Hi, small sushi shops and hotel kitchens keep asking us for an automatic maki roll machine that sits on the counter. Someone tips in cooked rice, the machine spreads a flat sheet of it on the nori, they add the filling, and the machine closes the roll. We'd build about 500 a year. I want the build cost at or under €3,000, with any tooling spread over five years.

It has to hold 7 kg of rice and take half sheets of nori, 190 wide by 105 mm. The rice should reach to within 10 mm of both 190 mm ends and be adjustable from 3 to 10 mm thick. A finished roll weighs up to 250 g. I'd like the rice in front of the operator within 6 seconds, and the closing and opening done in 3. Counters are tight, so no more than 420 mm wide, 650 deep with the cord plugged in, and 700 high. Two people have to carry it, so 50 kg at most. It runs on 100 to 240 V through a standard C14 inlet and draws no more than 200 W.

Kitchens are wet and people are in a hurry. Whatever touches rice must come out without tools and survive an 80 °C dishwasher. If a guard or the rice container is off, nothing may move, and the operator must not be able to have a hand in anything that cuts or squeezes. People will lean on the middle of the table with 100 N and thump whatever starts it with 150 N.

## Design

**From loose rice to a sheet**

1. **Let the rice fall through the machine.** Hopper, feed blades, rollers and cutter stand above one another, and a table slides 235 mm under them and back out. A conveyor could carry the sheet out to a fixed table, but it would add a belt and its rollers to the daily wash. The hopper holds about 14 L; 7 kg at roughly 0.6 kg/L needs 12 L.

2. **Make the sheet 180 mm wide.** That leaves 5 mm of nori bare at each end. The width then builds up from the centre: cassette frames to 100.5, gears to 109.5, swing arms to 132, walls to 137, and belt bays inside a 358 mm tower.

3. **Loosen the rice with two shafts turning against each other.** They stand 75 mm apart and carry five and four paddles of 48 mm radius, so the paddles interleave. The drive gives 6 N·m, or 6/0.048 = 125 N at one tip. What sticky rice needs must be tested.

4. **Thin it in three nips of 12.75, 9 and 6 mm.** One pair of 40 and 80 mm rollers going from 12.75 to 6 would have to bite at about 40° on the small roller; from 9 to 6 it is 26°. Gears speed up the surfaces along the way. The rollers are HDPE. A and both C rollers are fluted; B is smooth, because the cutter works against it and a bar peels the sheet off it.
   - I allow 200 N at the last nip. At a friction of 0.3 on A and B, the upper C shaft needs 200 × 0.3 × (0.0346 + 0.0353) = 4.2 N·m. It has 4.8; whether the remaining 0.6 covers the first two nips must be tested on rice.
   - At the peak of 6 N·m the belt pulls 6/0.0239 = 251 N. The outer cartridge bearing sees 251 × 23.5/13.5 = 437 N, against a static rating of about 1 kN in stainless. Pretension comes on top and has to be worked out.

5. **Set thickness by swinging roller A about the upper C roller's axis.** On a straight slide in line with roller B, going from 3 to 10 mm would move the gear centres 2.5 mm apart. Module 1.5 teeth overlap by only 3 mm, so they would hardly mesh. On the swing, the gear centres stay at 72.75 mm. For the last nip the screw needs 200 × 68/72.5 = 188 N and the stepper gives 260 N; whether the rest holds the second nip must be tested on rice. Its 1.5 mm lead holds without a brake.

6. **Cut with a swinging acetal blade.** It clears roller B by 0.3 mm, swings 105° and returns the same way. A guillotine would need straight guides in the wet zone. The edge has 1.4/0.02 = 70 N, to be tested on rice.

**A table that moves, folds and washes**

7. **Keep motors and wires off the table.** The carriage runs in acetal rails, driven by a rack and a 40-tooth pinion. With at most 3.6 kg moving at 2 m/s², 100 N leaning on it and a friction of 0.25, it needs 7 + 34 = 41 N. The drive gives 50 N.

8. **Fold from below.** Motors at the hinges would need flexing cables and seals. Instead, a 30 mm crank turns 140° and raises a lifter by 53 mm. Its grooves catch cam bearings under two slats, and side links turn the front slat over the roll. At its peak of 8 N·m the lifter then pushes with 8/(0.030 × sin 140°) = 415 N. The studs and upper rails hold the table down against that: about 120 N on each front stud, whose M4 thread in acetal takes over 1 kN. When the table slides in, the bearings simply leave the grooves.

**Hands near a blade**

9. **Use two palm buttons.** Cutter, fold, rollers and table slide have power only while both are held. If rollers and slide ran without them, a free hand could be at the outlet meanwhile; the price is that the operator also holds the buttons for the 4 s of a sheet. A front door would have to open for every roll and eat into the 3 seconds. Front cover and lid each have a two-channel switch, which feeds two relays in series. The lid switch stands on a post in a closed socket of the hopper, so lifting off either lid or hopper cuts every drive. In a fright the small mains rocker is hard to hit, so a latching red stop button with a 29 mm head stands on the fascia, left of the touch panel, and opens both relays.

**Where the €3,000 goes**

10. **Buy moulds only for ten pieces:** arms, buttons, fascia, front cover, deck, hopper, lid and liner. These have curved outsides or hold rice. The rest needs no mould of its own. Three drives share one cartridge, and all four gearmotors share one frame size.

**How the pieces are made**

- Covers: ABS, with flame-retardant ABS for the fascia; hopper parts and front cover: PP. Injection-moulded with 3 mm walls, 2.5 mm in the buttons, and 0.7 to 2° of draft on most faces.
- Frame, carriage and slats: 304 sheet, laser-cut and bent. Slats and lower hopper are PTFE-coated.
- Roller and drive shafts, tie rods and most gears: 303, turned, the gears with hobbed teeth. Blade and cutter shafts: 304. Each gear mesh pairs soft stainless with hardened 420 or bronze against galling.
- Cassette frames, rails, bearers and lifter: acetal, milled or sawn from stock.
- Cartridge housings and fold pedestal: anodised 6061.

**Bought parts and leads**

- Four brushless gearmotors, two steppers, belts, bearings, sensors, touch panel, stop button, 24 V supply, C14 inlet and safety switches.
- The controller stands behind the lower hopper. Most leads pass through grommets into the side bays, where saddles keep them off the belts; those of the palm buttons run on into the arms. The cover switch's lead goes by way of the stop button.

**Assembly**

1. Build lifter, fold drive, slide drive and supply on the base.
2. Fit motors and lower rails to the walls, then stand the walls on the base.
3. Add carriage, swing frame, bulkhead, tie rods, cartridges and shelf.
4. Fit fascia, deck, pulleys, belts, sensors, arms and panels.
5. Slide in the cassette, then roller A, which two hooks lock.
6. Add table, lower hopper, blades, liner, hopper, lid and front cover.

For washing, step 6 and then step 5 run backwards by hand. Thumb screws open the cassette, and the drives park their couplings in line with the way out. Those of rollers and cutter can do so only while both palm buttons are held, so this comes before the front cover is taken off.

**Check against the brief**

| Target | Verdict |
|---|---|
| 500 a year | The processes suit it; hours per machine and capacity must be worked out |
| 420 × 650 × 700 mm | Met: 364 over the panel screws, 634 high, 546 deep without the plug. The inlet's panel stands at 526, which leaves about 120 for plug and cord |
| 50 kg | Met: 45 kg, estimated, which leaves 5 kg for the brakes |
| 7 kg of rice | Met by volume |
| Nori 190 × 105 | Met for sheets cut true: 191 between guides, so only 1 mm to spare; 112 from front lip to stop |
| Rice within 10 mm of the ends | Met: 5 mm |
| 3 to 10 mm thick | Roller gap covers 1 to 18; the sheet itself to be tested |
| 250 g roll | Its 2.5 N is small beside the 100 N table load, but closing it is missed: 105 mm of nori encloses at most 105²/(4π) = 877 mm², or 167 cm³ over 190 mm, and 250 g at about 1 g/cm³ needs 250. Would you take longer nori, with longer slats, or a lighter roll? |
| 6 s for the rice | About 4 s for a 100 mm sheet at the drives' speeds; to be tested with rice |
| 3 s to close and open | Met by drive speed: 2 × 140/180 = 1.6 s |
| 100 to 240 V, C14, 200 W | Inlet and voltage met. With the heater on, the peak of 24 × 7.9 = 190 W on the 24 V side would be 190/0.88 = 216 W at the plug, if the supply is 88% efficient. So the controller switches off the 1.25 A heater while motors run. Power is then 24 × 6.65/0.88 = 181 W, but not yet shown as met: the efficiency is a guess and the draw of the brakes still to come must be added; the average is to be tested. As 80% efficiency would already mean 200 W, the peak is to be measured at 100 V with the brakes fitted |
| Tool-free, 80 °C wash | Rollers, blades, hoppers and table come out by hand; dishwasher life to be tested. The cutter guard is screwed to the front cover and is washed with it. In ABS the cover would have to be washed by hand, so it is PP, with an actuator rated for 80 °C. Missed for the lid, whose actuator for 80 °C has still to be found |
| Wet kitchen | Not shown: the gearmotors are IP65, but the rear panel's open vents face controller and supply. They need hoods, then a splash test |
| Guards and hands | Missed until brakes, fold current limit, a guard beneath the slats, the cutter guard's finger reach and a coded lid switch are worked out, as set out below. Drives lose power with cover, lid or hopper off; stopping time to be tested. Cutter, fold, rollers and table slide need both buttons; finger reach and pinching at the outlet are to be tested |
| 100 N on the table | Met: 100 × 124/4 = 3,100 N·mm over 19.07 mm³ is 163 MPa in the fixed slat, the highest in the path; 304 yields at about 205 |
| 150 N on a button | About 14 MPa at the cap's stem seat; switch and arm to be tested |
| €3,000 | Not costed; parts, labour and the moulds' share over 5 × 500 = 2,500 machines must be added up before release. Ten moulds, shared drives and tool-free metalwork serve it |

Still open:

- The fold closes a roll that the nori can enclose, but does not lap the nori. The operator lays the bare margin over the seam while turning the roll out. Is that closed enough for you?
- Two buttons protect the operator, not a second person. So the fold's current limit must be too low to injure a hand, and the guard must keep fingers off cutter and rollers; both have to be worked out. The model that follows has none of the changes that I still call for; all must be in it before release.
- The gearmotors have no brakes, so they coast to a stop when their power is cut. Those of rollers and cutter must get spring-applied brakes; the time a hand needs from button to cutter sets how fast. The thickness stepper's mount leaves only about 8 mm behind the cutter motor, so that stepper must move to the right. The table starts about 20 mm from the buttons, too near for any brake, and a brake would hold a caught hand, so at the fold the current limit must protect the operator too. It cannot do so as the slats come down flat, when the crank nears dead centre: the gap beneath them must be guarded.
- The lid switch works with a plain magnet, so it is easier to cheat than the coded one on the front cover. It must be coded too, fit the post, switch on across the 6.5 mm to the lid's actuator and off within the 12 mm that the lid slides before it can be lifted, and have an actuator rated for 80 °C, as the lid is washed. Such a switch has still to be found.
- The red stop button stands on the white fascia. An emergency stop should be red on yellow, so a yellow disc must go behind its head.

design.py (build123d, millimetres) builds the pieces and their assembly, and ends with product, the parts list, where each made piece names the folder of its shop programs. Its other words: bodies: what moves as one, the first standing still; joins: how the copies of a body hold; joints: a tree, each at 0 in the pose drawn; stops: copies that meet at the end of a range; loops: pins that close a linkage; couples: gears, screws, belts and cables; cables: drawn only; order: each copy with the way it comes from, and how far; show: about six seconds of the product at work; carries: the load of its use; yearly: how many are made in a year; spec: the ratings, loads, sizes and flows of such a product; drives: what moves each axis; tools: tool points with their payload. Part 1 of 5:

FILE: design.py
"""Automatic maki sushi roll machine: feed blades, four sheeting rollers, cutter, sliding and folding table."""
import functools
import math

from build123d import *


# ---------------------------------------------------------------- body
WIDTH, DEPTH, HEIGHT = 362, 545, 634
ARM_OUT, HALF, INNER = WIDTH / 2, 179, 134  # outside of the arms and of the tower, inside of the walls
UNDER, SEAM, REAR = 18, 273, 526  # underside, joint of mouldings and side panels, back
SKIN, DRAFT = 3, 0.7  # wall and draft of the mouldings
CORNER_R, SHUT_OFF, OVERRUN = SKIN / 2, 3, 30  # their inside corners, the lean of steel that shuts on steel, and how far a core runs past an open edge
LEAN, SHUT_LEAN = math.tan(math.radians(DRAFT)), math.tan(math.radians(SHUT_OFF))
ARM_TOP, ARM_NOSE, ARM_HEEL, PLINTH_Y, PLINTH_Z = 147, 30, 12, 233, 154
NOTCH_X, NOTCH_Y, NOTCH_Z = 140, 47, 115  # recess of a palm button
BUTTON_AT, BUTTON_LOW, BUTTON_TOP, BUTTON_WALL, BUTTON_BORE, BUTTON_TRAVEL, SWITCH_HOLE = (159, 26), 121.5, 151, 2.5, 7.9, 2, 19.2
BUTTON_ROWS = [(0, -0.8, 0, 5), (0.25, 0, 0.3, 5), (0.5, 2.2, 1, 5.5), (0.72, 6, 2.8, 6), (0.88, 11, 5.6, 6.5), (0.96, 15.5, 8.5, 7), (1, 20, 12, 7)]  # rise, front, outside, corner
ARM_BOSSES = [(24, 40), (75, 136), (150, 45), (215, 136), (255, 45)]
COVER_Y, COVER_LOW, COVER_TOP, SLOT_Z = 238, 154.5, 308.4, 302
BULGE_Y, BULGE_BOW, BULGE_HALF, BULGE_LOW, BULGE_TOP = 213.5, 1300, 172, 157, 301
ARCH_FOOT, ARCH_HEAD, ARCH_Z = 116, 99, 177
LABEL_HALF, LABEL_LOW, LABEL_TOP = 106, 245, 280.5
LABEL_SCREWS, LABEL_SEAT = [(-95.5, 274), (0, 262.5), (95.5, 274)], 221
GUARD_HALF, GUARD_Y, GUARD_KNEE, GUARD_SLANT, GUARD_END = 108, 228, 228, 17, 264
MARK_AT, MARK_ROOT, MARK_HIGH = (-121, 193), BULGE_Y + 7.5, 3.4  # round mark over the cover switch's actuator
CATCH_X, CATCH_Y, CATCH_Z = HALF - SKIN - 1.9, 251, (170, 296)
COVER_PIN, COVER_PIN_Z = 8, sum(CATCH_Z) / 2  # coned pins that find the front cover
FASCIA_Y, FASCIA_BOW, FASCIA_CORNER, FASCIA_LOW, FASCIA_TOP, DECK_TOP = 207.5, 1090, 12, 309, 438, 453
FLOOR_END, GATE_LAND = COVER_Y + 2, 10  # where the fascia's floor ends, and the width of a land that a gate is cut from
DECK_LOW, UPSTAND, LINER_TOP, LINER_LAP = FASCIA_TOP + 0.2, 4, 460.5, 10.6
GROOVE_Z, GROOVE_FROM, GROOVE_TO = (363, 383.5, 404), (163.5, 220), (179, 241)
SCREEN_AT, SCREEN_TILT, BEZEL = (0, 222, 373.5), 8.6, (132, 102)
SCREEN_CASE, SCREEN_DEEP, GASKET, CLAMP_DRAW = (118, 92), 27, 1, 1  # the gasket as squeezed, and the clamp's take-up
ROCKER_AT = (103.5, 218, 375)
ESTOP_AT, ESTOP_HOLE, ESTOP_DEEP = (-103.5, 216, 375), 16.2, 28  # the emergency stop's flat, its hole and its depth behind that flat
FASCIA_BOSSES = [(s * 152, z) for s in (-1, 1) for z in (328, 416)]
DECK_BOSSES = [(s * 152, y) for s in (-1, 1) for y in (298, 495)]

# ---------------------------------------------------------------- hopper
NECK_HALF, NECK_FRONT, NECK_REAR, NECK_LOW = 120.5, 299.5, 480.5, 443
RIM_HALF, RIM_FRONT, RIM_REAR, RIM_CORNER = 169, 183, 538, 17
BEAD, BEAD_LOW, BEAD_TOP, RIM_TOP = 3.5, 601.5, 605.5, 618
SIDE_SLOPE, FRONT_SLOPE, FRONT_BOW, FUNNEL_SIDE_Z, FUNNEL_FRONT_Z = 0.57, 1.1, 680, 467, 458
GRIP_Y, GRIP_DEPTH, GRIP_Z, TAB_Y, LID_RIB_X = (312, 416), 20, (620.5, 630.5), (476, 512), 100
KEEPER, KEEPER_Z, KEEPER_PITCH, KEEPER_X, KEEPER_Y = (8, 28, 2), 621, 20, (157, -140.5), (250, 445)  # bars under the lid
HOOK_T, HOOK_NECK, HOOK_REACH, HOOK_GAP, HOOK_TOP = 2.4, 7, 12, (KEEPER_Z - 1, KEEPER_Z + KEEPER[2] + 0.8), HEIGHT - SKIN - 1
KEEPERS = [(x, y) for y in KEEPER_Y for x in KEEPER_X]
KEEPER_SCREWS = [(x, y + s * KEEPER_PITCH / 2) for x, y in KEEPERS for s in (-1, 1)]
POST_AT, POST, POST_BORE, POST_THREAD, POST_HOLE, POST_TOP = (-151, 474), 16, 11, 12, 12.5, 600  # carries the lid switch
SOCKET_LOW, SOCKET_TOP, ACTUATOR_Z = 500, POST_TOP + 9, (614, 621)

# ---------------------------------------------------------------- frame and sheet metal
PLATE, PLATE_R, PANEL = 3, 4, 1.5
WALL_OUT, BASE_TOP = INNER + PLATE, UNDER + PLATE
TOWER_Y, TOWER_TOP, TOWER_REAR, FLANGE_OUT = 243, 435.5, REAR - 2 * PANEL, 165
FEET = [(s * 117, y) for s in (-1, 1) for y in (70, 495)]
BASE_SCREWS = [(s * 117, y) for s in (-1, 1) for y in (125, 255, 385, 455)]
APRON_Y, APRON_TOP, APRON_REAR, APRON_SCREWS = 5, 93, 52, [(x, 33) for x in (-115, 0, 115)]
TRAY_Y, TRAY_Z, TRAY_HALF, TRAY_LIP, TRAY_T, RUNNER_Y = 8, 2.5, 88, 104, 1.2, 185
RUNNER_SCREWS = [(s * 99, RUNNER_Y + d) for s in (-1, 1) for d in (-140, 0, 140)]
PANEL_SCREWS, SKIRT_SCREWS = [(403, 246), (443, 246)], [(s * 163, y) for s in (-1, 1) for y in (300, 490)]
REAR_SCREWS = [(s * 156, z) for s in (-1, 1) for z in (50, 228, 406)]
BULKHEAD_Y, BULKHEAD_Z, SHELF_Z, BOARD_WALL = 412, 162, 305, 485
BULKHEAD_SCREWS, SHELF_SCREWS, SHELF_TIES = [(432, 149), (500, 149)], [(428, 318), (462, 318), (472, 352), (472, 418)], [(-50, 292), (50, 292)]
SUPPLY_AT, SUPPLY_SCREWS = (0, 414), [(x, 414 + y) for x in (-75, 75) for y in (-25, 25)]
SUPPLY_FRONT, SUPPLY_REAR, SUPPLY_TOP, SUPPLY_FALL, SUPPLY_LIP, SUPPLY_COVER_SCREWS = 349, REAR - 3 * PANEL, 77.5, 1.5, 15, [(370, 87), (490, 90)]
SUPPLY_LEADS, WALL_FOOT = {"fold motor": (124, 61.5), "slide motor": (110, 55), "fold sensor": (-116, 60)}, 26
SUPPLY_SPACER, DRIVER_HOLE = 5, 9
INLET_AT, EARTH_AT, PANEL_EARTH, RACK_HALF, RACK_Z = (-60, 48), (20, 490), (-95, 62), 100, 300
GROMMETS, FRONT_GROMMET, ESTOP_GROMMET = [(499, 380), (499, 56)], (280, 385), (266, 375)
CABLE_Z = 316  # where leads run forward over the belts
SADDLES, MAINS_SADDLE = [(GROMMETS[0][0], 135), (GROMMETS[0][0], 233.5), (408, CABLE_Z)], (FRONT_GROMMET[0], 200)
BOARD, BOARD_Z, BOARD_HOLES = (180, 120), 380, [(x, z) for x in (-85, 0, 85) for z in (-55, 55)]
PLUGS = {  # edge of the board, place along it, poles
    "lid switch": ("left", 44, 4), "blade sensor": ("left", 31.5, 3), "rice emitter": ("left", 21.5, 2), "cutter sensor": ("left", 11.5, 3), "cover switch": ("left", -1, 4),
    "rear slide sensor": ("left", -13.5, 3), "front slide sensor": ("left", -24.5, 3), "start button": ("left", -34.5, 2), "fold sensor": ("left", -44.5, 3),
    "touch panel": ("right", 34, 4), "rice receiver": ("right", 21, 3), "roll button": ("right", 10.5, 2), "slide motor": ("right", -1.5, 4), "fold motor": ("right", -17, 5), "supply": ("right", -33, 2), "roller sensor": ("right", -46, 3),
    "blade motor": ("bottom", -50, 5), "swing sensor": ("bottom", -29, 3), "cutter motor": ("bottom", -14, 5), "thickness motor": ("bottom", 12.5, 4), "heater": ("bottom", 24, 2), "roller motor": ("bottom", 50, 5),
}
MAGNET_X, SWITCH_SCREWS, SWITCH_LEAD, HEATER_LEAD = 155, [(-151, MARK_AT[1]), (-158.5, MARK_AT[1])], (-155, MARK_AT[1] + 9), (PLUGS["heater"][1], 468)
SWITCH_Z, SWITCH_T, SWITCH_GAP = (MARK_AT[1] - 7, MARK_AT[1] + 13), 5, 2  # flat cases of the cover switch and of its actuator, and the gap between them
ACTUATOR_PITCH, ACTUATOR_END, ACTUATOR_EAR = 18, 7, 2.5  # that actuator's holes: apart, from its ends, and its thickness under their screws
NEST_SEAT, NEST_SCREWS = TOWER_Y - 2 * SWITCH_T - SWITCH_GAP, [MARK_AT, (MARK_AT[0] - ACTUATOR_PITCH, MARK_AT[1])]
NEST_PLAY, NEST_DEEP, NEST_WALL, NEST_LEAD_IN, NEST_DRAIN = 0.25, 2.5, 1.65, 0.5, 10  # the actuator's pocket in the front cover

# ---------------------------------------------------------------- rollers, cutter and blades
SHEET_HALF, FOOD, CHEEK = 90, 90.5, 10  # rollers, inside of the cassette, its frames
GEAR_X, GEAR_FACE, MODULE, TONGUE_END, FLATS = 101.5, 8, 1.5, 116.5, 8
SHAFT, BIG_ROLLER, SMALL_ROLLER = 12, 80, 40
CROSS_PIN, CROSS_PIN_X, CROSS_SLOT, BIG_PIN, SMALL_PIN = 5, SHEET_HALF - 2.7, 5.6, 70, 35  # they drive the rollers by a slot in each end
FLUTE, FLUTE_ANGLE, FLUTE_SHIFT, FLUTE_WIDER = 2, 25, 0.65, 1.7  # the hob's module, flank, shift and backlash: flutes 1.2 deep and 3.6 wide
# The nips close from 12.75 to 9 and 6, and the surfaces speed up to suit: for each radian of the upper roller C it moves 20, the lower one 30, A 34.6 and B 35.3.
# So the first nip takes in 1.66 times the volume that leaves the last, which is what loose rice compacts by.
TEETH_A, TEETH_C, TEETH_UPPER, TEETH_LOWER, TEETH_B, TEETH_IDLER, TEETH_FRONT, TEETH_REAR = 52, 45, 30, 20, 17, 18, 40, 60
GAP, GAP_LOWER, GAP_LEAST, GAP_DISCHARGE, CUT_R, CUT_STROKE = 6, 9, 1, 18, 20, 105
SWING_ARM = MODULE * (TEETH_A + TEETH_C) / 2


def polar(centre, radius, degrees):
    return centre[0] + radius * math.cos(math.radians(degrees)), centre[1] + radius * math.sin(math.radians(degrees))


def heading(a, b):
    return math.degrees(math.atan2(b[1] - a[1], b[0] - a[0]))


def corner_angle(a, b, opposite):
    """The angle between two sides of a triangle."""
    return math.degrees(math.acos((a * a + b * b - opposite**2) / (2 * a * b)))


def idler_between(a, teeth_a, b, teeth_b, hand):
    near, far = (MODULE * (teeth + TEETH_IDLER) / 2 for teeth in (teeth_a, teeth_b))
    return polar(a, near, heading(a, b) + hand * corner_angle(near, math.dist(a, b), far))


def swing_for(gap):
    """How far the swing frame turns about +x to give this gap between A and B."""
    span, nip = math.dist(C_UPPER, B_AT), (BIG_ROLLER + SMALL_ROLLER) / 2
    return corner_angle(SWING_ARM, span, nip + GAP) - corner_angle(SWING_ARM, span, nip + gap)


A_AT = (304.5, 247.5)
B_AT = polar(A_AT, (BIG_ROLLER + SMALL_ROLLER) / 2 + GAP, -82)
C_LOWER, C_UPPER = polar(A_AT, (BIG_ROLLER + SMALL_ROLLER) / 2 + GAP_LOWER, -46.5), polar(A_AT, SWING_ARM, -12.5)
IDLER_FRONT, IDLER_REAR = idler_between(B_AT, TEETH_B, C_LOWER, TEETH_LOWER, 1), idler_between(C_LOWER, TEETH_LOWER, C_UPPER, TEETH_UPPER, -1)
IDLERS, IDLER_BORE, GEAR_PLATE_X, PLATE_POST, POST_SPIGOT = [IDLER_REAR, IDLER_FRONT], 10, GEAR_X + GEAR_FACE + 1, 10, 7
CUTTER_AT = polar(B_AT, SMALL_ROLLER / 2 + CUT_R + 0.3, 183)
CUTTER_SCREWS = (-72, -24, 24, 72)
TIES, TIE, TIE_NECK, NECK_X, BEAM_AT, CASSETTE_TOP, HOPPER_KEY = [(399, 171), (399, 279)], 16, 9, (FOOD - 0.3, FOOD + CHEEK + 0.3), (355, 284), 300, 338
WINDOW, WINDOW_RIM, WINDOW_SEAT, CASSETTE_LOW, TIE_RELIEF = 8.5, 12, 3, 154, 1
CASSETTE_BACK_Y, CASSETTE_REAR, HOOK_Y, STRIPPER_PIN = 382, 408, TIES[1][0] + TIE_NECK / 2 + 0.1, (B_AT[0] - 7.5, B_AT[1] - 23.7)
CASSETTE_SCREWS = [(CASSETTE_BACK_Y, 274), (CASSETTE_BACK_Y, 292), (B_AT[0] - 15.5, B_AT[1] - 22)]
SWING_X, SWING_T, SWING_WEB, FORK_X, SWING_JOURNAL = 128, 4, 418, 8, 29.8
LOCK_ARM, LOCK_TAIL, LOCK_OPEN, LOCK_SHOULDER = 24, 13, 30, 6
LOCK_PIVOT, LOCK_STOP = (A_AT[0] + LOCK_ARM, A_AT[1]), (A_AT[0] + LOCK_ARM + LOCK_TAIL, A_AT[1])
SCREW_Y, SCREW_LEAD, STEPPER_Z, MOTOR_TIE_Y = 448, 1.5, 199, 436
MOTOR_TIE_SCREWS = [(MOTOR_TIE_Y - 6, 180), (MOTOR_TIE_Y + 6, 180)]
BLADE_FRONT, PADDLE_R, PADDLE_PITCH, JOURNAL = (352.5, 372), 48, 36, 18
BLADE_REAR = (BLADE_FRONT[0] + MODULE * (TEETH_FRONT + TEETH_REAR) / 2, BLADE_FRONT[1])
TROUGH_FRONT, TROUGH_REAR, TROUGH_FLOOR, CHEEK_TOP = 301, 479, 321, BLADE_FRONT[1] + JOURNAL / 2 + 0.5
BLADE_LOCK_SCREW, BLADE_LOCK_Z, BLADE_LOCK_NOSE, BLADE_JOURNAL_X = (312, 371), (CHEEK_TOP - 0.3, CHEEK_TOP + 11.7), BOARD_WALL + 6, FOOD + 3 * PLATE + 0.7
HEATER_SCREWS = [(s * 78, y) for s in (-1, 1) for y in (422, 444)]

# ---------------------------------------------------------------- belt drives in the side bays
PULLEY_TEETH, ROLLER_PULLEY, BLADE_PULLEY, BELT_PITCH, PULLEY_X, HUB_X = 20, 30, 40, 5, 151, 168.5
KEY, KEY_X, KEY_FLOOR, MOTOR_SHAFT = 3, (154, 170), 3.2, 38  # DIN 6885 A 3 x 3 x 16
MOTOR_OFFSET, MOTOR_HOLES = 10, [polar((0, 0), 35, 45 + 90 * k) for k in range(4)]
HOUSING_HOLES, NOSE, NOSE_X = [polar((0, 0), 19.5, 90 + 120 * k) for k in range(3)], 30, 126
BELT_BLADES, BELT_ROLLERS, BELT_CUTTER, BELT_SLACK = 460, 330, 500, 4


def pulley_d(teeth):
    """Over the teeth of a 5MGT pulley."""
    return teeth * BELT_PITCH / math.pi - 1.14


def belt_end(driven, teeth, belt, z):
    """Where a motor's shaft lies at this height, for a belt of this length to a driven pulley of so many teeth."""
    free, step = belt - (teeth + PULLEY_TEETH) * BELT_PITCH / 2, pulley_d(teeth) - pulley_d(PULLEY_TEETH)
    span = (free + math.sqrt(free**2 - 2 * step**2)) / 4
    return driven[0] + math.sqrt(span**2 - (z - driven[1]) ** 2), z


BLADE_MOTOR, ROLLER_MOTOR = belt_end(BLADE_FRONT, BLADE_PULLEY, BELT_BLADES, 271), belt_end(C_UPPER, ROLLER_PULLEY, BELT_ROLLERS, 266)
CUTTER_MOTOR = belt_end(CUTTER_AT, PULLEY_TEETH, BELT_CUTTER, 197)
SENSOR_HIGH, SENSOR_NOSE, SENSOR_HOLES, INDEX_R = 32.5, 14.5, (17, 26), 35.5  # an index sensor's barrel passes 1.5 clear of its pulley's teeth
SENSOR_GAP, INDEX_HEAD = 1, 19.5  # every inductive sensor is set this near, as its target is small and stainless; the top of an index screw from its axis
INDEXED = [(CUTTER_AT, -1, 70), (BLADE_FRONT, -1, 180), (C_UPPER, 1, 90)]  # axis, side, and the bearing of its index sensor

# ---------------------------------------------------------------- slide and folding table
RAIL_Y, RAIL_END, RAIL_LOW, RAIL_Z, RAIL_TOP, RAIL_X = 55, 442, 98, 118, 131, 114
RAIL_SCREWS = [RAIL_Y + 13 + k * (RAIL_END - RAIL_Y - 26) / 3 for k in range(4)]
STROKE, WING_HALF, WING_FRONT, WING_REAR, FLAG_X, FLAG_Y, FLAG_Z = 235, 128, 62, 200, 111, 220, 89
RACK_X, RACK_WIDTH, RACK_Y, RACK_LENGTH, RACK_SCREWS = 105, 14, 40, 248, (75, 140, 210, 278)
PINION_TEETH = 40
PINION_AT, SLIDE_MOTOR_X = (RACK_Y + RACK_LENGTH - 6.5, RAIL_LOW + 1 - PINION_TEETH / 2), 85
SLIDE_MOTOR_HOLES, SLIDE_FOOT = [polar((0, 0), 14, 45 + 90 * k) for k in range(4)], [(66, PINION_AT[0] + d) for d in (-11, 11)]
TABLE_HALF, TABLE_FRONT, TABLE_REAR, SLAT, SLAT_Z = 119.5, 39, 172, 2, 141
HINGE_FRONT, HINGE_MIDDLE, HINGE_REAR, HINGE_PIN, KNUCKLES = 60, 86, 115, 4, (97, 108)
HINGE_Z = SLAT_Z + SLAT + HINGE_PIN / 2 + 0.1
LINK_FIXED, LINK_FREE, EAR_R, EAR_BEND, LINK_EYE = (HINGE_MIDDLE + 9.5, 150.5), (HINGE_FRONT + 8.5, 144), 3.3, 3, 4.04  # side links turn the front slat by 103 degrees
EAR_X, LINK_X = TABLE_HALF + EAR_BEND, TABLE_HALF + EAR_BEND + SLAT
BAIL_Y, BAIL_T, BAIL_R, BAIL_RIB, BAIL_END, BAIL_FLARE = 55.5, 4, 5, 6, 9, (98, 106)  # back of the front slat's rib, its plate and bend, its depth in the middle and at the ends
STIFFENER_HALF, CAM_WIDE = TABLE_HALF - 1.5, 17
GUIDE_X, GUIDE_Y, STRIP_HALF, STRIP_SCREWS = 104, (HINGE_MIDDLE + HINGE_REAR) / 2, 94, [(x, 45) for x in (-70, 0, 70)]
SLAT_HOLES = [(s * 106, 46) for s in (-1, 1)]
STOP_X, STOP_Y, STOP_SCREW_Y, STOP_T = 57.5, 151, 163, 1.2  # the nori's bare margin reaches 36 up the rear flap; it is laid over the seam as the roll is turned out
BEARER_X, BEARER_REAR, STUD_X, STUD_Y, LATCH_AT, LATCH_DEEP, END_SCREW = (62, 110), 144, 86, (78, 132), (69, 76), 4.5, (92, 131)
RAMP_HIGH, RAMP_ANGLE = LATCH_DEEP + 0.5, 30
CAM_Z, CAM_ARM, CAM_HALF, FOLLOWER = 108.5, 11, 30, 13
CAM_FRONT, CAM_REAR = HINGE_MIDDLE - CAM_ARM, HINGE_REAR + CAM_ARM
CRANK_Z, CRANK_R, CRANK_ROLLER, LIFT_Y, YOKE, LIFT_X, ROD_X = 68, 30, 19, GUIDE_Y, (122, 25, 40), 31.5, 51
CRANK_END = 140  # slat and flap have then leant over to 99 degrees; the crank is well short of its dead centre, so the motor's current limit bounds the squeeze
CRANK_Y, CRANK_T, CRANK_LUG, CRANK_SLIT, PINCH_X, CRANK_KEY = LIFT_Y + YOKE[1] / 2 + 1, 12, (20, 9), 1.5, -13, (27, 37)  # DIN 6885 A 3 x 3 x 10
YOKE_LOW, FOLD_MOTOR_Y, FOLD_BLOCK, FOLD_BEARING = BASE_TOP + 2, CRANK_Y + MOTOR_SHAFT, (60, 25, 68), (26, 8)  # a 6000 bearing
FOLD_FOOT, FOLD_HEADS, FOLD_PILOT = [(x, FOLD_MOTOR_Y - FOLD_BLOCK[1] / 2 + d) for x in (-13, 13) for d in (-7, 7)], (7.5, 4.5), 24.03
FOLD_SENSOR_X, FOLD_SENSOR_Y = -64, LIFT_Y + YOKE[1] / 2 + 2.2 + SENSOR_GAP + SENSOR_NOSE
SWING_SENSOR_X, UPPER_RAIL_SCREW = -FORK_X - SWING_T - SENSOR_GAP - SENSOR_NOSE, 126
NEMA17 = [(u, v) for u in (-15.5, 15.5) for v in (-15.5, 15.5)]


# ================================================================ sketching and feature helpers
def side(x):
    """Sketch plane square to x; its axes are y and z."""
    return Plane.YZ.offset(x)


def front(y):
    """Sketch plane square to y; its axes are x and z, and it looks forward."""
    return Plane.XZ.offset(-y)


def level(z):
    return Plane.XY.offset(z)


def outline(*corners):
    """A closed sketch through corners (u, v) or (u, v, radius)."""
    runs = []
    for k, corner in enumerate(corners):
        here, radius = Vector(*corner[:2]), corner[2] if len(corner) > 2 else 0
        if radius <= 0:
            runs.append([here])
            continue
        back, on = ((Vector(*corners[n % len(corners)][:2]) - here).normalized() for n in (k - 1, k + 1))
        half = math.acos(back.dot(on)) / 2
        reach = radius / math.tan(half)
        runs.append([here + back * reach, here + (back + on).normalized() * (radius / math.sin(half) - radius), here + on * reach])
    edges = []
    for run, following in zip(runs, runs[1:] + runs[:1]):
        if len(run) == 3:
            edges.append(Edge.make_three_point_arc(*run))
        if (following[0] - run[-1]).length > 1e-6:
            edges.append(Edge.make_line(run[-1], following[0]))
    face = Face(Wire(edges))
    return face if face.normal_at().Z > 0 else -face


def rect(u0, u1, v0, v1, radius=0):
    return outline((u0, v0, radius), (u1, v0, radius), (u1, v1, radius), (u0, v1, radius))


def disc(centre, d):
    return Face(Wire.make_circle(d / 2, Plane(origin=(*centre, 0))))


def slot(a, b, width):
    with BuildSketch() as sketch:
        with Locations(((a[0] + b[0]) / 2, (a[1] + b[1]) / 2)):
            SlotCenterToCenter(math.dist(a, b), width, rotation=heading(a, b))
    return sketch.face()


def wrapped(a, da, b, db):
    """The outline of a band drawn tight round two circles."""
    line, spread = heading(a, b), math.degrees(math.acos((da - db) / 2 / math.dist(a, b)))
    first = [Vector(*polar(a, da / 2, line + turn)) for turn in (spread, 180, -spread)]
    second = [Vector(*polar(b, db / 2, line + turn)) for turn in (-spread, 0, spread)]
    return Face(Wire([Edge.make_three_point_arc(*first), Edge.make_line(first[2], second[0]), Edge.make_three_point_arc(*second), Edge.make_line(second[2], first[0])]))


def arc_slot(centre, radius, start, sweep, width):
    with BuildSketch() as sketch:
        with BuildLine(mode=Mode.PRIVATE) as path:
            CenterArc(centre, radius, start, sweep)
        SlotArc(path.edge(), width)
    face = sketch.face()
    return face if face.normal_at().Z > 0 else -face


def hexagon(across):
    return outline(*(polar((0, 0), across / math.sqrt(3), 60 * k) for k in range(6)))


def about(centre, offsets):
    return [(centre[0] + u, centre[1] + v) for u, v in offsets]


def toothed(module, teeth, backlash=0.0):
    """Outline of a 20 degree spur gear, with a tooth on +u."""
    pitch = module * teeth / 2
    base, tip, root = pitch * math.cos(math.radians(20)), pitch + module, pitch - 1.25 * module
    involute = lambda r: math.sqrt(max(r * r / base**2 - 1, 0)) - math.acos(min(base / r, 1))
    half = lambda r: math.degrees((math.pi * module / 2 - backlash) / (2 * pitch) + involute(pitch) - involute(r))
    at = lambda r, angle: Vector(*polar((0, 0), r, angle))
    edges = []
    for k in range(teeth):
        middle, following = 360 * k / teeth, 360 * (k + 1) / teeth
        edges += [
            Edge.make_three_point_arc(*(at(r, middle - half(r)) for r in (root, pitch, tip))),
            Edge.make_line(at(tip, middle - half(tip)), at(tip, middle + half(tip))),
            Edge.make_three_point_arc(*(at(r, middle + half(r)) for r in (tip, pitch, root))),
            Edge.make_line(at(root, middle + half(root)), at(root, following - half(root))),
        ]
    return Face(Wire(edges))


def other_hand(part):
    with BuildPart() as twin:
        add(mirror(part, Plane.YZ, mode=Mode.PRIVATE))
    return twin.part


def mirrored(*corners):
    """The corners of a right half, followed by those of the left."""
    return [*corners, *((-c[0], *c[1:]) for c in reversed(corners))]


def pad(plane, sketch, depth, taper=0, mode=Mode.ADD):
    """Extrudes a sketch or several from the plane; with a taper it narrows as it goes."""
    faces = [plane * (f if depth > 0 else -f) for f in (sketch if isinstance(sketch, list) else [sketch])]
    return extrude(faces, amount=abs(depth), dir=plane.z_dir * math.copysign(1, depth), taper=taper, mode=mode)


def pocket(plane, sketch, depth, taper=0):
    return pad(plane, sketch, depth, taper, Mode.SUBTRACT)


def trim(plane, sketch, depth, taper=0):
    return pad(plane, sketch, depth, taper, Mode.INTERSECT)


def holes(plane, centres, d, depth):
    return pocket(plane, [disc(c, d) for c in centres], depth)


def turned(profile, plane=Plane.XY, mode=Mode.ADD):
    """Revolves a half section of (radius, height) about the plane's normal."""
    return revolve(Plane(plane.origin, plane.x_dir, -plane.y_dir) * outline(*profile), Axis(plane.origin, plane.z_dir), mode=mode)


def sunk(plane, centres, size, depth, way=-1):
    """Clearance holes with a countersink for ISO 10642 heads; they run from the plane, against its normal if way is -1."""
    head, hole = 1.12 * size + 0.1, CLEAR[size] / 2
    for u, v in centres:
        mouth = Plane(plane.from_local_coords((u, v, 0)), plane.x_dir, plane.z_dir * way)
        turned([(0, -1), (head, -1), (head, 0), (hole, head - hole), (hole, depth), (0, depth)], mouth, Mode.SUBTRACT)


def fold(plane, a, b, angle, t, radius=None):
    """Bends sheet along its edge from a to b (the flat lies to the left; a positive angle folds it toward the plane's normal).
    Gives the plane of the next flat: u runs out from the bend, v along it from a."""
    start, end = plane.from_local_coords((*a, 0)), plane.from_local_coords((*b, 0))
    along, radius = (end - start).normalized(), radius or t
    hinge = Axis(start + plane.z_dir * (t + radius if angle > 0 else -radius), along * (-1 if angle > 0 else 1))
    revolve(Face(Wire.make_polygon([start, end, end + plane.z_dir * t, start + plane.z_dir * t])), hinge, abs(angle))
    origin = Vector(Vertex(start).rotate(hinge, abs(angle)))
    normal = plane.z_dir.rotate(hinge, abs(angle))
    return Plane(origin, along.cross(normal), normal)


def flange(plane, a, b, angle, t, length, radius=None, corner=0):
    """A bend and a plain flat of that length after it."""
    flat, width = fold(plane, a, b, angle, t, radius), math.dist(a, b)
    pad(flat, outline((0, 0), (length, 0, corner), (length, width, corner), (0, width)), t)
    return flat


def drill(flat, points, d, t):
    """Holes through a flange, at points given in the piece's own coordinates."""
    return holes(flat.offset(-0.1), [tuple(flat.to_local_coords(Vector(p)))[:2] for p in points], d, t + 0.2)


def bowed(half, nose, bow, rear, corner, lean=0.0, rear_corner=0):
    """A plan with a bowed front and rounded corners; its sides close in toward the front by lean."""
    x = half - lean * (rear - nose - half**2 / (2 * bow))
    y = nose + bow - math.sqrt(bow**2 - x**2)
    with BuildSketch() as plan:
        with BuildLine():
            ThreePointArc((-x, y), (0, nose), (x, y))
            Polyline((x, y), (half, rear), (-half, rear), (-x, y))
        make_face()
        fillet(plan.vertices().sort_by(Axis.Y)[:2], corner)
        if rear_corner:
            fillet(plan.vertices().sort_by(Axis.Y)[-2:], rear_corner)
    face = plan.face()
    return face if face.normal_at().Z > 0 else -face


CLEAR = {3: 3.4, 4: 4.5, 5: 5.5, 6: 6.6, 8: 8.5}  # clearance holes; a tapped hole is drawn at its major diameter
CLINCH = {3: 4.2, 4: 5.4, 5: 6.4}  # seats of clinch nuts
PILOT = 3.4  # for 4.2 thread-forming screws in ABS


# ================================================================ moulded covers
# Each has a body that is its outside at inset 0, and the room inside it at inset SKIN.
def brink(body, recess):
    """The edges round the mouth of a recess that has been cut from the body."""
    lining = [f for f in body.faces() if recess.distance_to(f.position_at(0.5, 0.5)) < 0.001]
    return [e for f in lining for e in f.edges() if sum(e in other.edges() for other in lining) == 1]


def edge_rebate(y, z, way):
    """The parting crosses the open edge of each side wall on a slant, from its inner corner at y to the rear; the core forms this shallow rebate"""
    run, start = SEAM + 1 - y, 0.2
    x, floor = HALF - SKIN - LEAN * run + start, z - way * start
    with BuildPart() as rebate:
        pad(side(-200), outline((y, floor), (y + run, floor - way * run * LEAN), (y + run, z + way * OVERRUN), (y, z + way * OVERRUN)), 400)
        trim(level(z - 2 * OVERRUN), outline(*mirrored((x, y), (x + run * SHUT_LEAN, y + run))), 4 * OVERRUN)
    return rebate.part


ARM_REAR = SEAM - 0.6  # on the outside; from there the open end leans back, for the core to shut on it
ARM_END = Plane((ARM_OUT, ARM_REAR, 0), z_dir=(SHUT_LEAN, 1, 0))


@functools.cache
def arm_plinth(i):
    start = INNER - bool(i)
    with BuildPart() as plinth:
        pad(side(start), outline((PLINTH_Y + i, 120), (SEAM + 5, 120), (SEAM + 5, PLINTH_Z - i), (PLINTH_Y + i, PLINTH_Z - i, 4 - i / 2)), HALF - 1.5 - i - start, DRAFT)
        if i:
            fillet([e for e in plinth.faces().sort_by(Axis.X)[-1].edges() if e.center().Y < SEAM and e.center().Z > 125], CORNER_R)
    return plinth.part


@functools.cache
def button_notch(i):
    y, z = NOTCH_Y + i + 0.5, NOTCH_Z - i - 0.5
    with BuildPart() as notch:
        pad(side(ARM_OUT + 1), outline((-10, z), (y, z, 7 + i), (y, 170), (-10, 170)), NOTCH_X - 0.9 * i - ARM_OUT - 1, DRAFT)
        if not i:
            fillet([e for e in notch.faces().sort_by(Axis.X)[0].edges() if e.center().Y > 0 and e.center().Z < ARM_TOP], CORNER_R)
    return notch.part


@functools.cache
def arm_body(i):
    rear, start = SEAM + 5, INNER - bool(i)
    with BuildPart() as body:
        pad(side(start), outline((i, UNDER + i, ARM_HEEL - i), (rear, UNDER + i), (rear, ARM_TOP - i), (i, ARM_TOP - i, ARM_NOSE - i)), ARM_OUT - i - start, DRAFT)
        face = body.faces().sort_by(Axis.X)[-1]
        fillet([e for e in face.edges() if e.center().Y < SEAM - 10 and e.center().Z < ARM_TOP - 5 - i], 6 - i)
        pocket(front(-1), outline((160, ARM_TOP + 5), (160, ARM_TOP - 0.2 - i), (172.5 - 0.6 * i, ARM_TOP - 0.9 - i, 8 - i), (ARM_OUT + 1.4 - 1.1 * i, 125), (190, 125), (190, ARM_TOP + 5)), -SEAM - 10)
        add(button_notch(i), mode=Mode.SUBTRACT)
        if i == SKIN:
            fillet(brink(body, button_notch(i)), CORNER_R)
        add(arm_plinth(i))
        split(bisect_by=ARM_END, keep=Keep.BOTTOM)
    return body.part


def arm_bosses():
    with BuildPart() as bosses:
        pad(side(ARM_OUT), [disc(b, 9) for b in ARM_BOSSES], WALL_OUT - ARM_OUT, DRAFT)
        add(arm_body(SKIN / 2), mode=Mode.INTERSECT)
        pocket(side(WALL_OUT), [disc(b, 5.2) for b in ARM_BOSSES], 22, 0.5)
        pocket(side(WALL_OUT + 21), [disc(b, PILOT + 0.15) for b in ARM_BOSSES], 25, 0.5)
    return bosses.part


def wall_notch():
    """The inner wall rises through the arm's top here."""
    with BuildPart() as notch:
        pad(side(INNER - 1), rect(TOWER_Y + 6, SEAM + 5, ARM_TOP - 6, PLINTH_Z + 1), PLATE + 1.4, SHUT_OFF)
    return notch.part


@functools.cache
def arm_moulding():
    with BuildPart() as arm:
        add(arm_body(0))
        add(arm_body(SKIN), mode=Mode.SUBTRACT)
        add(arm_bosses())
        add(wall_notch(), mode=Mode.SUBTRACT)
    return arm.part


@functools.cache
def make_arm_right():
    with BuildPart() as arm:
        add(arm_moulding())
        holes(level(NOTCH_Z + 1), [BUTTON_AT], SWITCH_HOLE, -6)  # 19 mm push switch
    return arm.part


def make_arm_left():
    return other_hand(make_arm_right())


@functools.cache
def button_body(i):
    x0, x1, y1 = NOTCH_X + 1 + i, ARM_OUT - 0.5 - i, NOTCH_Y - 1.5 - i
    with BuildPart() as body:
        sections = []
        for rise, nose, cheek, corner in BUTTON_ROWS:  # it rounds off toward the front and the outside
            z = BUTTON_LOW + rise * (BUTTON_TOP - BUTTON_LOW - i) - 0.5 * bool(i) * (1 - rise)
            tuck = 0.8 * rise + 2 * rise**8
            sections.append(level(z) * outline((x0 + tuck, nose + i * (1 - rise**4), 5 - i), (x1 - cheek, nose + i * (1 - rise**4), corner - i), (x1 - cheek, y1 - tuck, 11 - i), (x0 + tuck, y1 - tuck, 5 - i)))
        loft(sections)
    return body.part


@functools.cache
def button_moulding():
    with BuildPart() as cap:
        add(button_body(0))
        add(button_body(BUTTON_WALL), mode=Mode.SUBTRACT)
        pad(level(BUTTON_TOP - 2.2), disc(BUTTON_AT, 12.5), BUTTON_LOW + 2 - BUTTON_TOP + 2.2, DRAFT)
        pocket(level(BUTTON_LOW), disc(BUTTON_AT, 7.3), 26, 1)
    return cap.part


@functools.cache
def make_button_right():
    with BuildPart() as cap:
        add(button_moulding())
        holes(level(BUTTON_LOW), [BUTTON_AT], BUTTON_BORE, 18)  # grips the switch's knurled stem over two diameters
    return cap.part


def make_button_left():
    return other_hand(make_button_right())


def screen_plane(behind=0.0):
    """The tilted floor of the panel's recess; it looks forward and up."""
    tilt = math.radians(SCREEN_TILT)
    return Plane(SCREEN_AT, (1, 0, 0), (0, -math.cos(tilt), math.sin(tilt))).offset(-behind)


@functools.cache
def screen_recess(i):
    with BuildPart() as recess:
        pad(front(FASCIA_Y - 2), rect(-68 - i, 68 + i, 317.5 - i, 429.5 + i, 6 + i), -35, 1)
        split(bisect_by=screen_plane(i), keep=Keep.TOP)
        fillet(recess.faces().filter_by(screen_plane()).edges(), CORNER_R + i)
    return recess.part


@functools.cache
def fascia_body(i):
    plan = bowed(HALF - i, FASCIA_Y + i, FASCIA_BOW - i, SEAM + 5 * bool(i), FASCIA_CORNER - i, LEAN)
    with BuildPart() as blank:
        pad(level(FASCIA_LOW - 5), plan, 170)
        top, run = FASCIA_TOP + OVERRUN * bool(i), SEAM - FASCIA_Y + 10
        trim(side(-200), outline((SEAM + 10, FASCIA_LOW + i - 0.1), (SEAM + 10, top + 0.1), (FASCIA_Y - 1, top - run * 0.01), (FASCIA_Y - 1, FASCIA_LOW + i + run * 0.01)), 400)
        lower = blank.faces().sort_by(Axis.Z)[0]
        fillet([e for e in lower.edges() if e.center().Y < SEAM - 5], 5 - i)
    with BuildPart() as body:
        pad(level(FASCIA_LOW - 10), plan, 180)
        add(screen_recess(i), mode=Mode.SUBTRACT)
        if i:
            fillet(brink(body, screen_recess(i)), CORNER_R)
        add(blank.part, mode=Mode.INTERSECT)
        x, y, z = ROCKER_AT
        pocket(front(FASCIA_Y), rect(x - 11 - i, x + 11 + i, z - 20.5 - i, z + 21 + i, 4 + i), FASCIA_Y - y - 0.6 * i, 3)
        x, y, z = ESTOP_AT
        pocket(front(FASCIA_Y), disc((x, z), 34 + 2 * i), FASCIA_Y - y - i, 3)  # a flat for the emergency stop
        for s in (-1, 1):
            a, b = Vector(s * GROOVE_FROM[0], GROOVE_FROM[1]), Vector(s * GROOVE_TO[0], GROOVE_TO[1])
            along = (b - a).normalized()
            across = Plane(a - along * 12, along.cross(Vector(0, 0, s)), along)
            for z in GROOVE_Z:
                at = Plane(a - along * 12 + Vector(0, 0, z), across.x_dir, along)
                pocket(at, outline((-i, -3 - 0.6 * i, 2 + i), (11, -6.5 - i), (11, 6.5 + i), (-i, 3 + 0.6 * i, 2 + i)), 52)
    return body.part


def floor_gap():
    """The fascia's floor ends before the walls."""
    with BuildPart() as gap:
        pad(front(SEAM + 1), rect(SKIN + 0.3 - HALF, HALF - SKIN - 0.3, FASCIA_LOW - OVERRUN, FASCIA_LOW + 6), SEAM + 1 - FLOOR_END, SHUT_OFF)
    return gap.part


def fascia_rebate():
    return edge_rebate(FASCIA_Y + 2 * FASCIA_CORNER, FASCIA_TOP - 0.4, 1)


@functools.cache
def make_fascia():
    with BuildPart() as fascia:
        add(fascia_body(0))
        add(fascia_body(SKIN), mode=Mode.SUBTRACT)
        add(floor_gap(), mode=Mode.SUBTRACT)
        add(fascia_rebate(), mode=Mode.SUBTRACT)
        pad(front(FLOOR_END), rect(-GATE_LAND / 2, GATE_LAND / 2, FASCIA_LOW, FASCIA_LOW + 2), SKIN, DRAFT)  # land of the gate
        pocket(front(FASCIA_Y), rect(-59.5, 59.5, SCREEN_AT[2] - 46.4, SCREEN_AT[2] + 46), -35)  # 119 x 93 cut-out of a 4.3 inch panel
        pocket(front(FASCIA_Y), rect(ROCKER_AT[0] - 5.6, ROCKER_AT[0] + 5.6, ROCKER_AT[2] - 13.8, ROCKER_AT[2] + 13.8), -20)
        holes(front(ESTOP_AT[1] - 1), [(ESTOP_AT[0], ESTOP_AT[2])], ESTOP_HOLE, -6)
        pad(front(FASCIA_Y + 12.5), [disc(b, 9) for b in FASCIA_BOSSES], FASCIA_Y + 12.5 - TOWER_Y, DRAFT)
        pocket(front(TOWER_Y), [disc(b, PILOT + 0.2) for b in FASCIA_BOSSES], 21, 0.5)
    return fascia.part


def arch(i=0.0):
    return [(ARCH_FOOT + 0.55 * i, BULGE_LOW + i, 16 - i), (ARCH_HEAD + 0.55 * i, ARCH_Z + i, 14 + i)]


@functools.cache
def bulge_body(i):
    with BuildPart() as body:
        pad(front(COVER_Y + 1 + 2 * i), outline(*mirrored((BULGE_HALF - i, BULGE_TOP - i, 12 - i), (BULGE_HALF - i, BULGE_LOW + i, 12 - i), *arch(i))), 40, 2)
        trim(level(140), bowed(200, BULGE_Y + i, BULGE_BOW - i, 260, 2), 200)
        fillet(body.faces().filter_by(GeomType.CYLINDER).sort_by(SortBy.AREA)[-1].edges(), 8 - i)
    return body.part


@functools.cache
def cover_frame(i):
    with BuildPart() as body:
        rear = SEAM + 5 * bool(i)
        low, top = COVER_LOW - OVERRUN * bool(i), COVER_TOP + OVERRUN * bool(i)
        pad(level(low - 5), outline(*mirrored((HALF - i - 0.45, COVER_Y + i, 5 - i), (HALF - i, rear))), top - low + 10)
        trim(side(-200), outline((SEAM + 10, low - 0.4), (SEAM + 10, top + 0.1), (COVER_Y - 1, top - 0.4), (COVER_Y - 1, low + 0.1)), 400)
    return body.part


def cover_rebates():
    return [edge_rebate(COVER_Y + SKIN + CORNER_R, z, way) for z, way in ((COVER_TOP - 0.4, 1), (COVER_LOW, -1))]


def cover_arch(y):
    """The opening that the table passes through, from y to the inside."""
    with BuildPart() as opening:
        pad(front(y), outline(*mirrored((INNER, COVER_LOW - 3), (INNER, BULGE_LOW + 1.5), *arch(1.5))), y - COVER_Y - 5)
    return opening.part


def bulge_face(x):
    """Where the front of the bulge lies along y."""
    return BULGE_Y + x * x / (2 * BULGE_BOW)


def actuator_plan(grow=0.0):
    left, right = NEST_SCREWS[1][0] - ACTUATOR_END, NEST_SCREWS[0][0] + ACTUATOR_END
    return rect(left - grow, right + grow, SWITCH_Z[0] - grow, SWITCH_Z[1] + grow, 2 + grow)

def actuator_nest():
    """A rim that locates the cover switch's actuator, and two bosses that it is screwed to"""
    mouth, middle = NEST_SEAT + NEST_DEEP, MARK_AT[0] - ACTUATOR_PITCH / 2
    root = bulge_face(MARK_AT[0]) - 1
    with BuildPart() as nest:
        pad(front(root), actuator_plan(NEST_PLAY + NEST_WALL), root - mouth, DRAFT)
        pocket(front(mouth), actuator_plan(NEST_PLAY), mouth - root + 1, DRAFT)
        pocket(front(mouth), actuator_plan(NEST_PLAY + NEST_LEAD_IN), 2 * NEST_LEAD_IN, 45)
        pocket(front(mouth), rect(middle - NEST_DRAIN / 2, middle + NEST_DRAIN / 2, SWITCH_Z[0] - SKIN, SWITCH_Z[0] + SKIN), mouth - root + 1, DRAFT)  # wash water runs out here
        pad(front(root), [disc(c, 6.5) for c in NEST_SCREWS], root - NEST_SEAT, DRAFT)
        pad(front(root), rect(middle - 0.3 * SKIN, middle + 0.3 * SKIN, SWITCH_Z[1] - SKIN, SWITCH_Z[1] + 1), root - NEST_SEAT, DRAFT)  # a rib is its third rest
        trim(level(BULGE_LOW), bowed(200, BULGE_Y + 0.5, BULGE_BOW - 0.5, 260, 2), 100)
    return nest.part


def mark_hollow():
    """Keeps the wall even behind the round mark"""
    with BuildPart() as hollow:
        pad(front(NEST_SEAT), disc(MARK_AT, 11.5), NEST_SEAT - (MARK_ROOT - MARK_HIGH + SKIN), DRAFT)
    return hollow.part


def nest_pilots():
    with BuildPart() as pilots:
        for x, z in NEST_SCREWS:
            pad(front(NEST_SEAT), disc((x, z), 2.3), NEST_SEAT - bulge_face(x) - 0.7 * SKIN, 0.5)
    return pilots.part


@functools.cache
def cover_moulding():
    with BuildPart() as cover:
        add(cover_frame(0))
        add(cover_frame(SKIN), mode=Mode.SUBTRACT)
        add(cover_rebates(), mode=Mode.SUBTRACT)
        pad(front(COVER_Y + SKIN), rect(MAGNET_X - GATE_LAND / 2, MAGNET_X + GATE_LAND / 2, COVER_TOP - 2, COVER_TOP), SKIN - 0.5, DRAFT)  # land of the gate
        add(cover_arch(COVER_Y - 1), mode=Mode.SUBTRACT)
        pocket(front(COVER_Y - 1), rect(-INNER, INNER, SLOT_Z, COVER_TOP + 5), -6)
        add(bulge_body(0))
        add(bulge_body(SKIN), mode=Mode.SUBTRACT)
        add(label_recess(), mode=Mode.SUBTRACT)
        pad(front(MARK_ROOT), disc(MARK_AT, 17), MARK_HIGH, 20)
        add(mark_hollow(), mode=Mode.SUBTRACT)
        add(actuator_nest())
        add(nest_pilots(), mode=Mode.SUBTRACT)
        for x, z in LABEL_SCREWS:
            y = bulge_face(x) + 2
            pad(front(y), disc((x, z), 10.5), y - GUARD_Y, DRAFT)
        add(label_screw_wells(), mode=Mode.SUBTRACT)
        holes(front(LABEL_SEAT), LABEL_SCREWS, CLEAR[3], -10)
        holes(front(BULGE_Y), [(-69, 253), (69, 253)], 4, -3.4)  # seats for the name plate's pegs
    return cover.part


def label_screw_wells():
    with BuildPart() as wells:
        pad(front(BULGE_Y - 1), [disc(c, 6.4) for c in LABEL_SCREWS], BULGE_Y - 1 - LABEL_SEAT, DRAFT)
    return wells.part


@functools.cache
def make_front_cover():
    with BuildPart() as cover:
        add(cover_moulding())
        for s in (-1, 1):
            sunk(side(s * (HALF - 0.3)), [(CATCH_Y, z) for z in CATCH_Z], 3, 4, -s)
    return cover.part


def label_recess():
    with BuildPart() as recess:
        pad(front(BULGE_Y - 1), rect(-LABEL_HALF, LABEL_HALF, LABEL_LOW, LABEL_TOP, 2), -10, 2)
        pocket(level(200), bowed(200, BULGE_Y + 0.6, BULGE_BOW - 0.6, 260, 2), 100)
    return recess.part


@functools.cache
def deck_body(i):
    with BuildPart() as body:
        low = DECK_LOW - bool(i)
        pad(level(low), bowed(HALF - i, FASCIA_Y + i, FASCIA_BOW - i, REAR - i, FASCIA_CORNER - i, 0, 4 - i / 2), DECK_TOP - i - low, 1.5)
        fillet(body.faces().sort_by(Axis.Z)[-1].edges(), CORNER_R if i else 2)
    return body.part


def neck(grow, corner=8):
    return rect(-NECK_HALF - grow, NECK_HALF + grow, NECK_FRONT - grow, NECK_REAR + grow, corner + grow)


def deck_opening():
    with BuildPart() as opening:
        pad(level(DECK_TOP + UPSTAND + 1), neck(4.5), -UPSTAND - 11, 1)
    return opening.part


def post_hole():
    with BuildPart() as hole:
        pad(level(DECK_TOP + UPSTAND + 1), disc(POST_AT, POST + 0.9), -UPSTAND - SKIN - 1, 1)
    return hole.part


@functools.cache
def make_deck():
    with BuildPart() as deck:
        add(deck_body(0))
        add(deck_body(SKIN), mode=Mode.SUBTRACT)
        pad(level(DECK_TOP - 1), neck(6.8), -9, 1)
        fillet(deck.faces().filter_by(Plane.XY).filter_by_position(Axis.Z, DECK_TOP - SKIN - 0.1, DECK_TOP - SKIN + 0.1)[0].inner_wires()[0].edges(), CORNER_R)
        pad(level(DECK_TOP - 1), [neck(7.2), disc(POST_AT, POST + 6)], UPSTAND + 1, 1)  # upstands keep spills out of the machine
        add(deck_opening(), mode=Mode.SUBTRACT)
        add(post_hole(), mode=Mode.SUBTRACT)
        pad(level(DECK_TOP - 2), [disc(b, 9) for b in DECK_BOSSES], TOWER_TOP - DECK_TOP + 2, DRAFT)
        pocket(level(TOWER_TOP), [disc(b, PILOT + 0.1) for b in DECK_BOSSES], 14.5, 0.5)
    return deck.part


def rim(grow):
    return rect(-RIM_HALF - grow, RIM_HALF + grow, RIM_FRONT - grow, RIM_REAR + grow, RIM_CORNER + grow)


def funnel_section(z, i):
    grow = (z - FUNNEL_SIDE_Z) * SIDE_SLOPE - i * math.hypot(1, SIDE_SLOPE)
    nose = NECK_FRONT - (z - FUNNEL_FRONT_Z) * FRONT_SLOPE + i * math.hypot(1, FRONT_SLOPE)
    corner = 12 + (z - NECK_LOW) * 0.08 - i
    return level(z) * bowed(NECK_HALF + grow, nose, FRONT_BOW, NECK_REAR + grow, corner, 0, corner)


@functools.cache
def hopper_body(i):
    top = RIM_TOP + 1 if i else BEAD_LOW + 1
    with BuildPart() as body:
        loft([funnel_section(z, i) for z in (NECK_LOW + 4, RIM_TOP + 5)], ruled=True)
        trim(level(top), rim(-i + (top - BEAD_LOW) * 0.035), -185, 2)
        flanks = [f for f in body.faces() if abs(f.normal_at().Z) < 0.1]
        slopes = [f for f in body.faces() if 0.1 < abs(f.normal_at().Z) < 0.99]
        fillet([e for e in body.edges() if any(e in f.edges() for f in flanks) and any(e in f.edges() for f in slopes)], 14 - i)
        pad(level(NECK_LOW + 45), neck(0.6 - i), -45 - bool(i), 1)
    return body.part


def hopper_room():
    """The inside, less the closed sheath round the post's socket."""
    with BuildPart() as room:
        add(hopper_body(SKIN))
        pocket(level(SOCKET_LOW - 10), slot(POST_AT, (-RIM_HALF - 5, POST_AT[1]), POST + 12.5), SOCKET_TOP + SKIN - SOCKET_LOW + 10, 0.6)
    return room.part


def post_socket():
    """It slides over the switch post, so the hopper lifts straight off but cannot tip"""
    (x, y), half, flat = POST_AT, POST / 2 + 3, SKIN - RIM_HALF - 0.4
    with BuildPart() as socket:
        pad(level(SOCKET_LOW), outline((flat, y - half, 2), (x + half, y - half, half - 1), (x + half, y + half, half - 1), (flat, y + half, 2)), SOCKET_TOP - SOCKET_LOW, 0.6)
    return socket.part


def hook_span(x):
    """The back of a hook's neck, its throat and the tip of its nose, for the keeper at x."""
    edge = x - KEEPER[0] / 2
    return edge - 0.5 - HOOK_NECK, edge - 0.5, edge + HOOK_REACH


def hook_ribs():
    with BuildPart() as ribs:
        spans = [(hook_span(x)[0], RIM_HALF, y) if x > 0 else (-RIM_HALF, hook_span(x)[2], y) for x, y in KEEPERS]
        pad(level(RIM_TOP - 1), [rect(x0, x1, y - HOOK_T / 2, y + HOOK_T / 2) for x0, x1, y in spans], FUNNEL_SIDE_Z - RIM_TOP, -0.5)
        add(hopper_body(SKIN / 2), mode=Mode.INTERSECT)
    return ribs.part


def lid_hooks():
    """The lid is laid on 13 to the right and slid home under these hooks, so no side of it can be lifted while its magnet is over the switch.
    Dropped on elsewhere, it lies on their backs, out of the switch's range"""
    with BuildPart() as hooks:
        for x, y in KEEPERS:
            back, throat, tip = hook_span(x)
            pad(level(RIM_TOP - 1), rect(back, tip, y - HOOK_T / 2, y + HOOK_T / 2), HOOK_TOP - RIM_TOP + 1, 0.5)
            pocket(front(y + HOOK_T), hook_mouth(x), 2 * HOOK_T)
    return hooks.part


def hook_mouth(x):
    (_, throat, tip), (low, high) = hook_span(x), HOOK_GAP
    return outline((throat, low, 1), (tip, low), (tip, high + 2), (tip - 4, high), (throat, high, 1))


@functools.cache
def make_hopper():
    with BuildPart() as hopper:
        add(hopper_body(0))
        pad(level(BEAD_LOW), rim(BEAD), BEAD_TOP - BEAD_LOW, 1)
        pad(level(BEAD_TOP), rim(0.5), RIM_TOP - BEAD_TOP, 1)
        for s in (-1, 1):  # lugs that find the lid's rear
            pad(level(RIM_TOP), rect(s * (RIM_HALF - 2.2), s * (RIM_HALF + 0.2), *TAB_Y), 7, 1)
        add(hopper_room(), mode=Mode.SUBTRACT)
        add(post_socket(), mode=Mode.SUBTRACT)
        add(hook_ribs())
        add(lid_hooks())
    return hopper.part


@functools.cache
def lid_body(i):
    low = RIM_TOP - 5 * bool(i)
    with BuildPart() as body:
        pad(level(low), rim(0.3 - i + 0.06 * i), HEIGHT - i - low, 2)
        fillet(body.faces().sort_by(Axis.Z)[-1].edges(), 4 - i)
        for s in (-1, 1) if i else ():  # walls and floor of the finger grips
            pocket(level(HEIGHT), rect(s * (RIM_HALF - GRIP_DEPTH - i), s * (RIM_HALF + 20), GRIP_Y[0] - i, GRIP_Y[1] + i, 4), RIM_TOP - HEIGHT, 1)
    return body.part


def finger_grip(s):
    with BuildPart() as grip:
        pad(side(s * (RIM_HALF + 1)), rect(*GRIP_Y, *GRIP_Z, 1.5), -s * (GRIP_DEPTH + 1), 1)
    return grip.part


def lug_notches():
    with BuildPart() as notches:
        pad(level(RIM_TOP), [rect(s * (RIM_HALF - 5), s * (RIM_HALF + 5), TAB_Y[0] - 0.85, TAB_Y[1] + 0.85) for s in (-1, 1)], 7.5, SHUT_OFF)
    return notches.part


@functools.cache
def make_lid():
    with BuildPart() as lid:
        add(lid_body(0))
        add(lid_body(SKIN), mode=Mode.SUBTRACT)
        ribs = [rect(s * LID_RIB_X - 1.1, s * LID_RIB_X + 1.1, y + way * 2.6, y + way * 11) for s in (-1, 1) for y, way in ((RIM_FRONT, 1), (RIM_REAR, -1))]
        pad(level(HEIGHT - 2), ribs, RIM_TOP - 4 - HEIGHT + 2, 0.7)  # they guide it along the hopper's mouth
        pad(level(HEIGHT - 2), disc(POST_AT, 7), ACTUATOR_Z[1] - HEIGHT + 2, DRAFT)  # boss of the lid switch's magnet
        pocket(level(ACTUATOR_Z[1]), disc(POST_AT, 2.3), 9, 0.5)
        seat = KEEPER_Z + KEEPER[2]
        pad(level(HEIGHT - 2), [disc(c, 6.5) for c in KEEPER_SCREWS], seat - HEIGHT + 2, DRAFT)
        pocket(level(seat), [disc(c, 2.3) for c in KEEPER_SCREWS], 8.2, 0.5)
        add(lug_notches(), mode=Mode.SUBTRACT)
        for s in (-1, 1):
            add(finger_grip(s), mode=Mode.SUBTRACT)
    return lid.part


def make_lid_keeper():
    wide, long, thick = KEEPER
    with BuildPart() as keeper:
        pad(level(0), slot((0, (wide - long) / 2), (0, (long - wide) / 2), wide), thick)
        holes(level(0), [(0, s * KEEPER_PITCH / 2) for s in (-1, 1)], 3.2, thick)
    return keeper.part


@functools.cache
def liner_body(i):
    def throat(half, z, corner):
        return level(z) * rect(-half + i, half - i, TROUGH_FRONT - SKIN + i - (z - CHEEK_TOP) * 0.014, TROUGH_REAR + SKIN - i + (z - CHEEK_TOP) * 0.014, corner - i)

    with BuildPart() as body:
        loft([throat(FOOD + SKIN - 0.7, CHEEK_TOP - bool(i), 5), throat(FOOD + SKIN - 0.2, 413 + 0.4 * i, 5), throat(NECK_HALF - 1, NECK_LOW - SKIN + 0.4 * i, 10), throat(NECK_HALF - 0.9, NECK_LOW + 1, 10)], ruled=True)
        pad(level(LINER_TOP + bool(i)), neck(3.9 - i), NECK_LOW - SKIN + i - LINER_TOP - bool(i), 1)
    return body.part


def liner_mouth():
    """Lead-in for the hopper's neck."""
    with BuildPart() as mouth:
        pad(level(LINER_TOP), neck(3.6), -3, 45)
    return mouth.part


@functools.cache
def make_hopper_liner():
    """Top half of the lower hopper."""
    with BuildPart() as liner:
        pad(level(LINER_TOP), neck(LINER_LAP), DECK_TOP + 2 - LINER_TOP, 1)
        pocket(level(DECK_TOP + 1), neck(8.1), UPSTAND, 1)
        add(liner_body(0))
        add(liner_body(SKIN), mode=Mode.SUBTRACT)
        add(liner_mouth(), mode=Mode.SUBTRACT)
    return liner.part


# ================================================================ frame and sheet metal
def make_base():
    with BuildPart() as base:
        pad(level(UNDER), outline(*mirrored((INNER - 1, 22, 3), (INNER - 1, SEAM + 3, 2), (HALF - 3, SEAM + 3, 2), (HALF - 3, TOWER_REAR - 0.4, 3))), PLATE)
        under_table = outline(*mirrored((84, 46, 8), (84, 86, 8), (40, 86, 4), (40, 118, 8)))
        under_rollers = outline((-84, 222, 8), (84, 222, 8), (84, 254, 8), (46, 254, 4), (46, 309, 4), (84, 309, 8), (84, 340, 8), (-84, 340, 8))
        pocket(level(UNDER), [under_table, under_rollers], PLATE)  # crumbs fall into the tray
        holes(level(UNDER), DECK_BOSSES, DRIVER_HOLE, PLATE)
        holes(level(UNDER), FEET, CLEAR[8], PLATE)
        holes(level(UNDER), BASE_SCREWS + FOLD_FOOT + [(s * ROD_X, LIFT_Y) for s in (-1, 1)], CLEAR[5], PLATE)
        holes(level(UNDER), APRON_SCREWS + SUPPLY_SCREWS + SLIDE_FOOT, CLEAR[4], PLATE)
        holes(level(UNDER), RUNNER_SCREWS + SKIRT_SCREWS + [EARTH_AT] + [(FOLD_SENSOR_X, FOLD_SENSOR_Y + d) for d in SENSOR_HOLES], 4, PLATE)
    return base.part
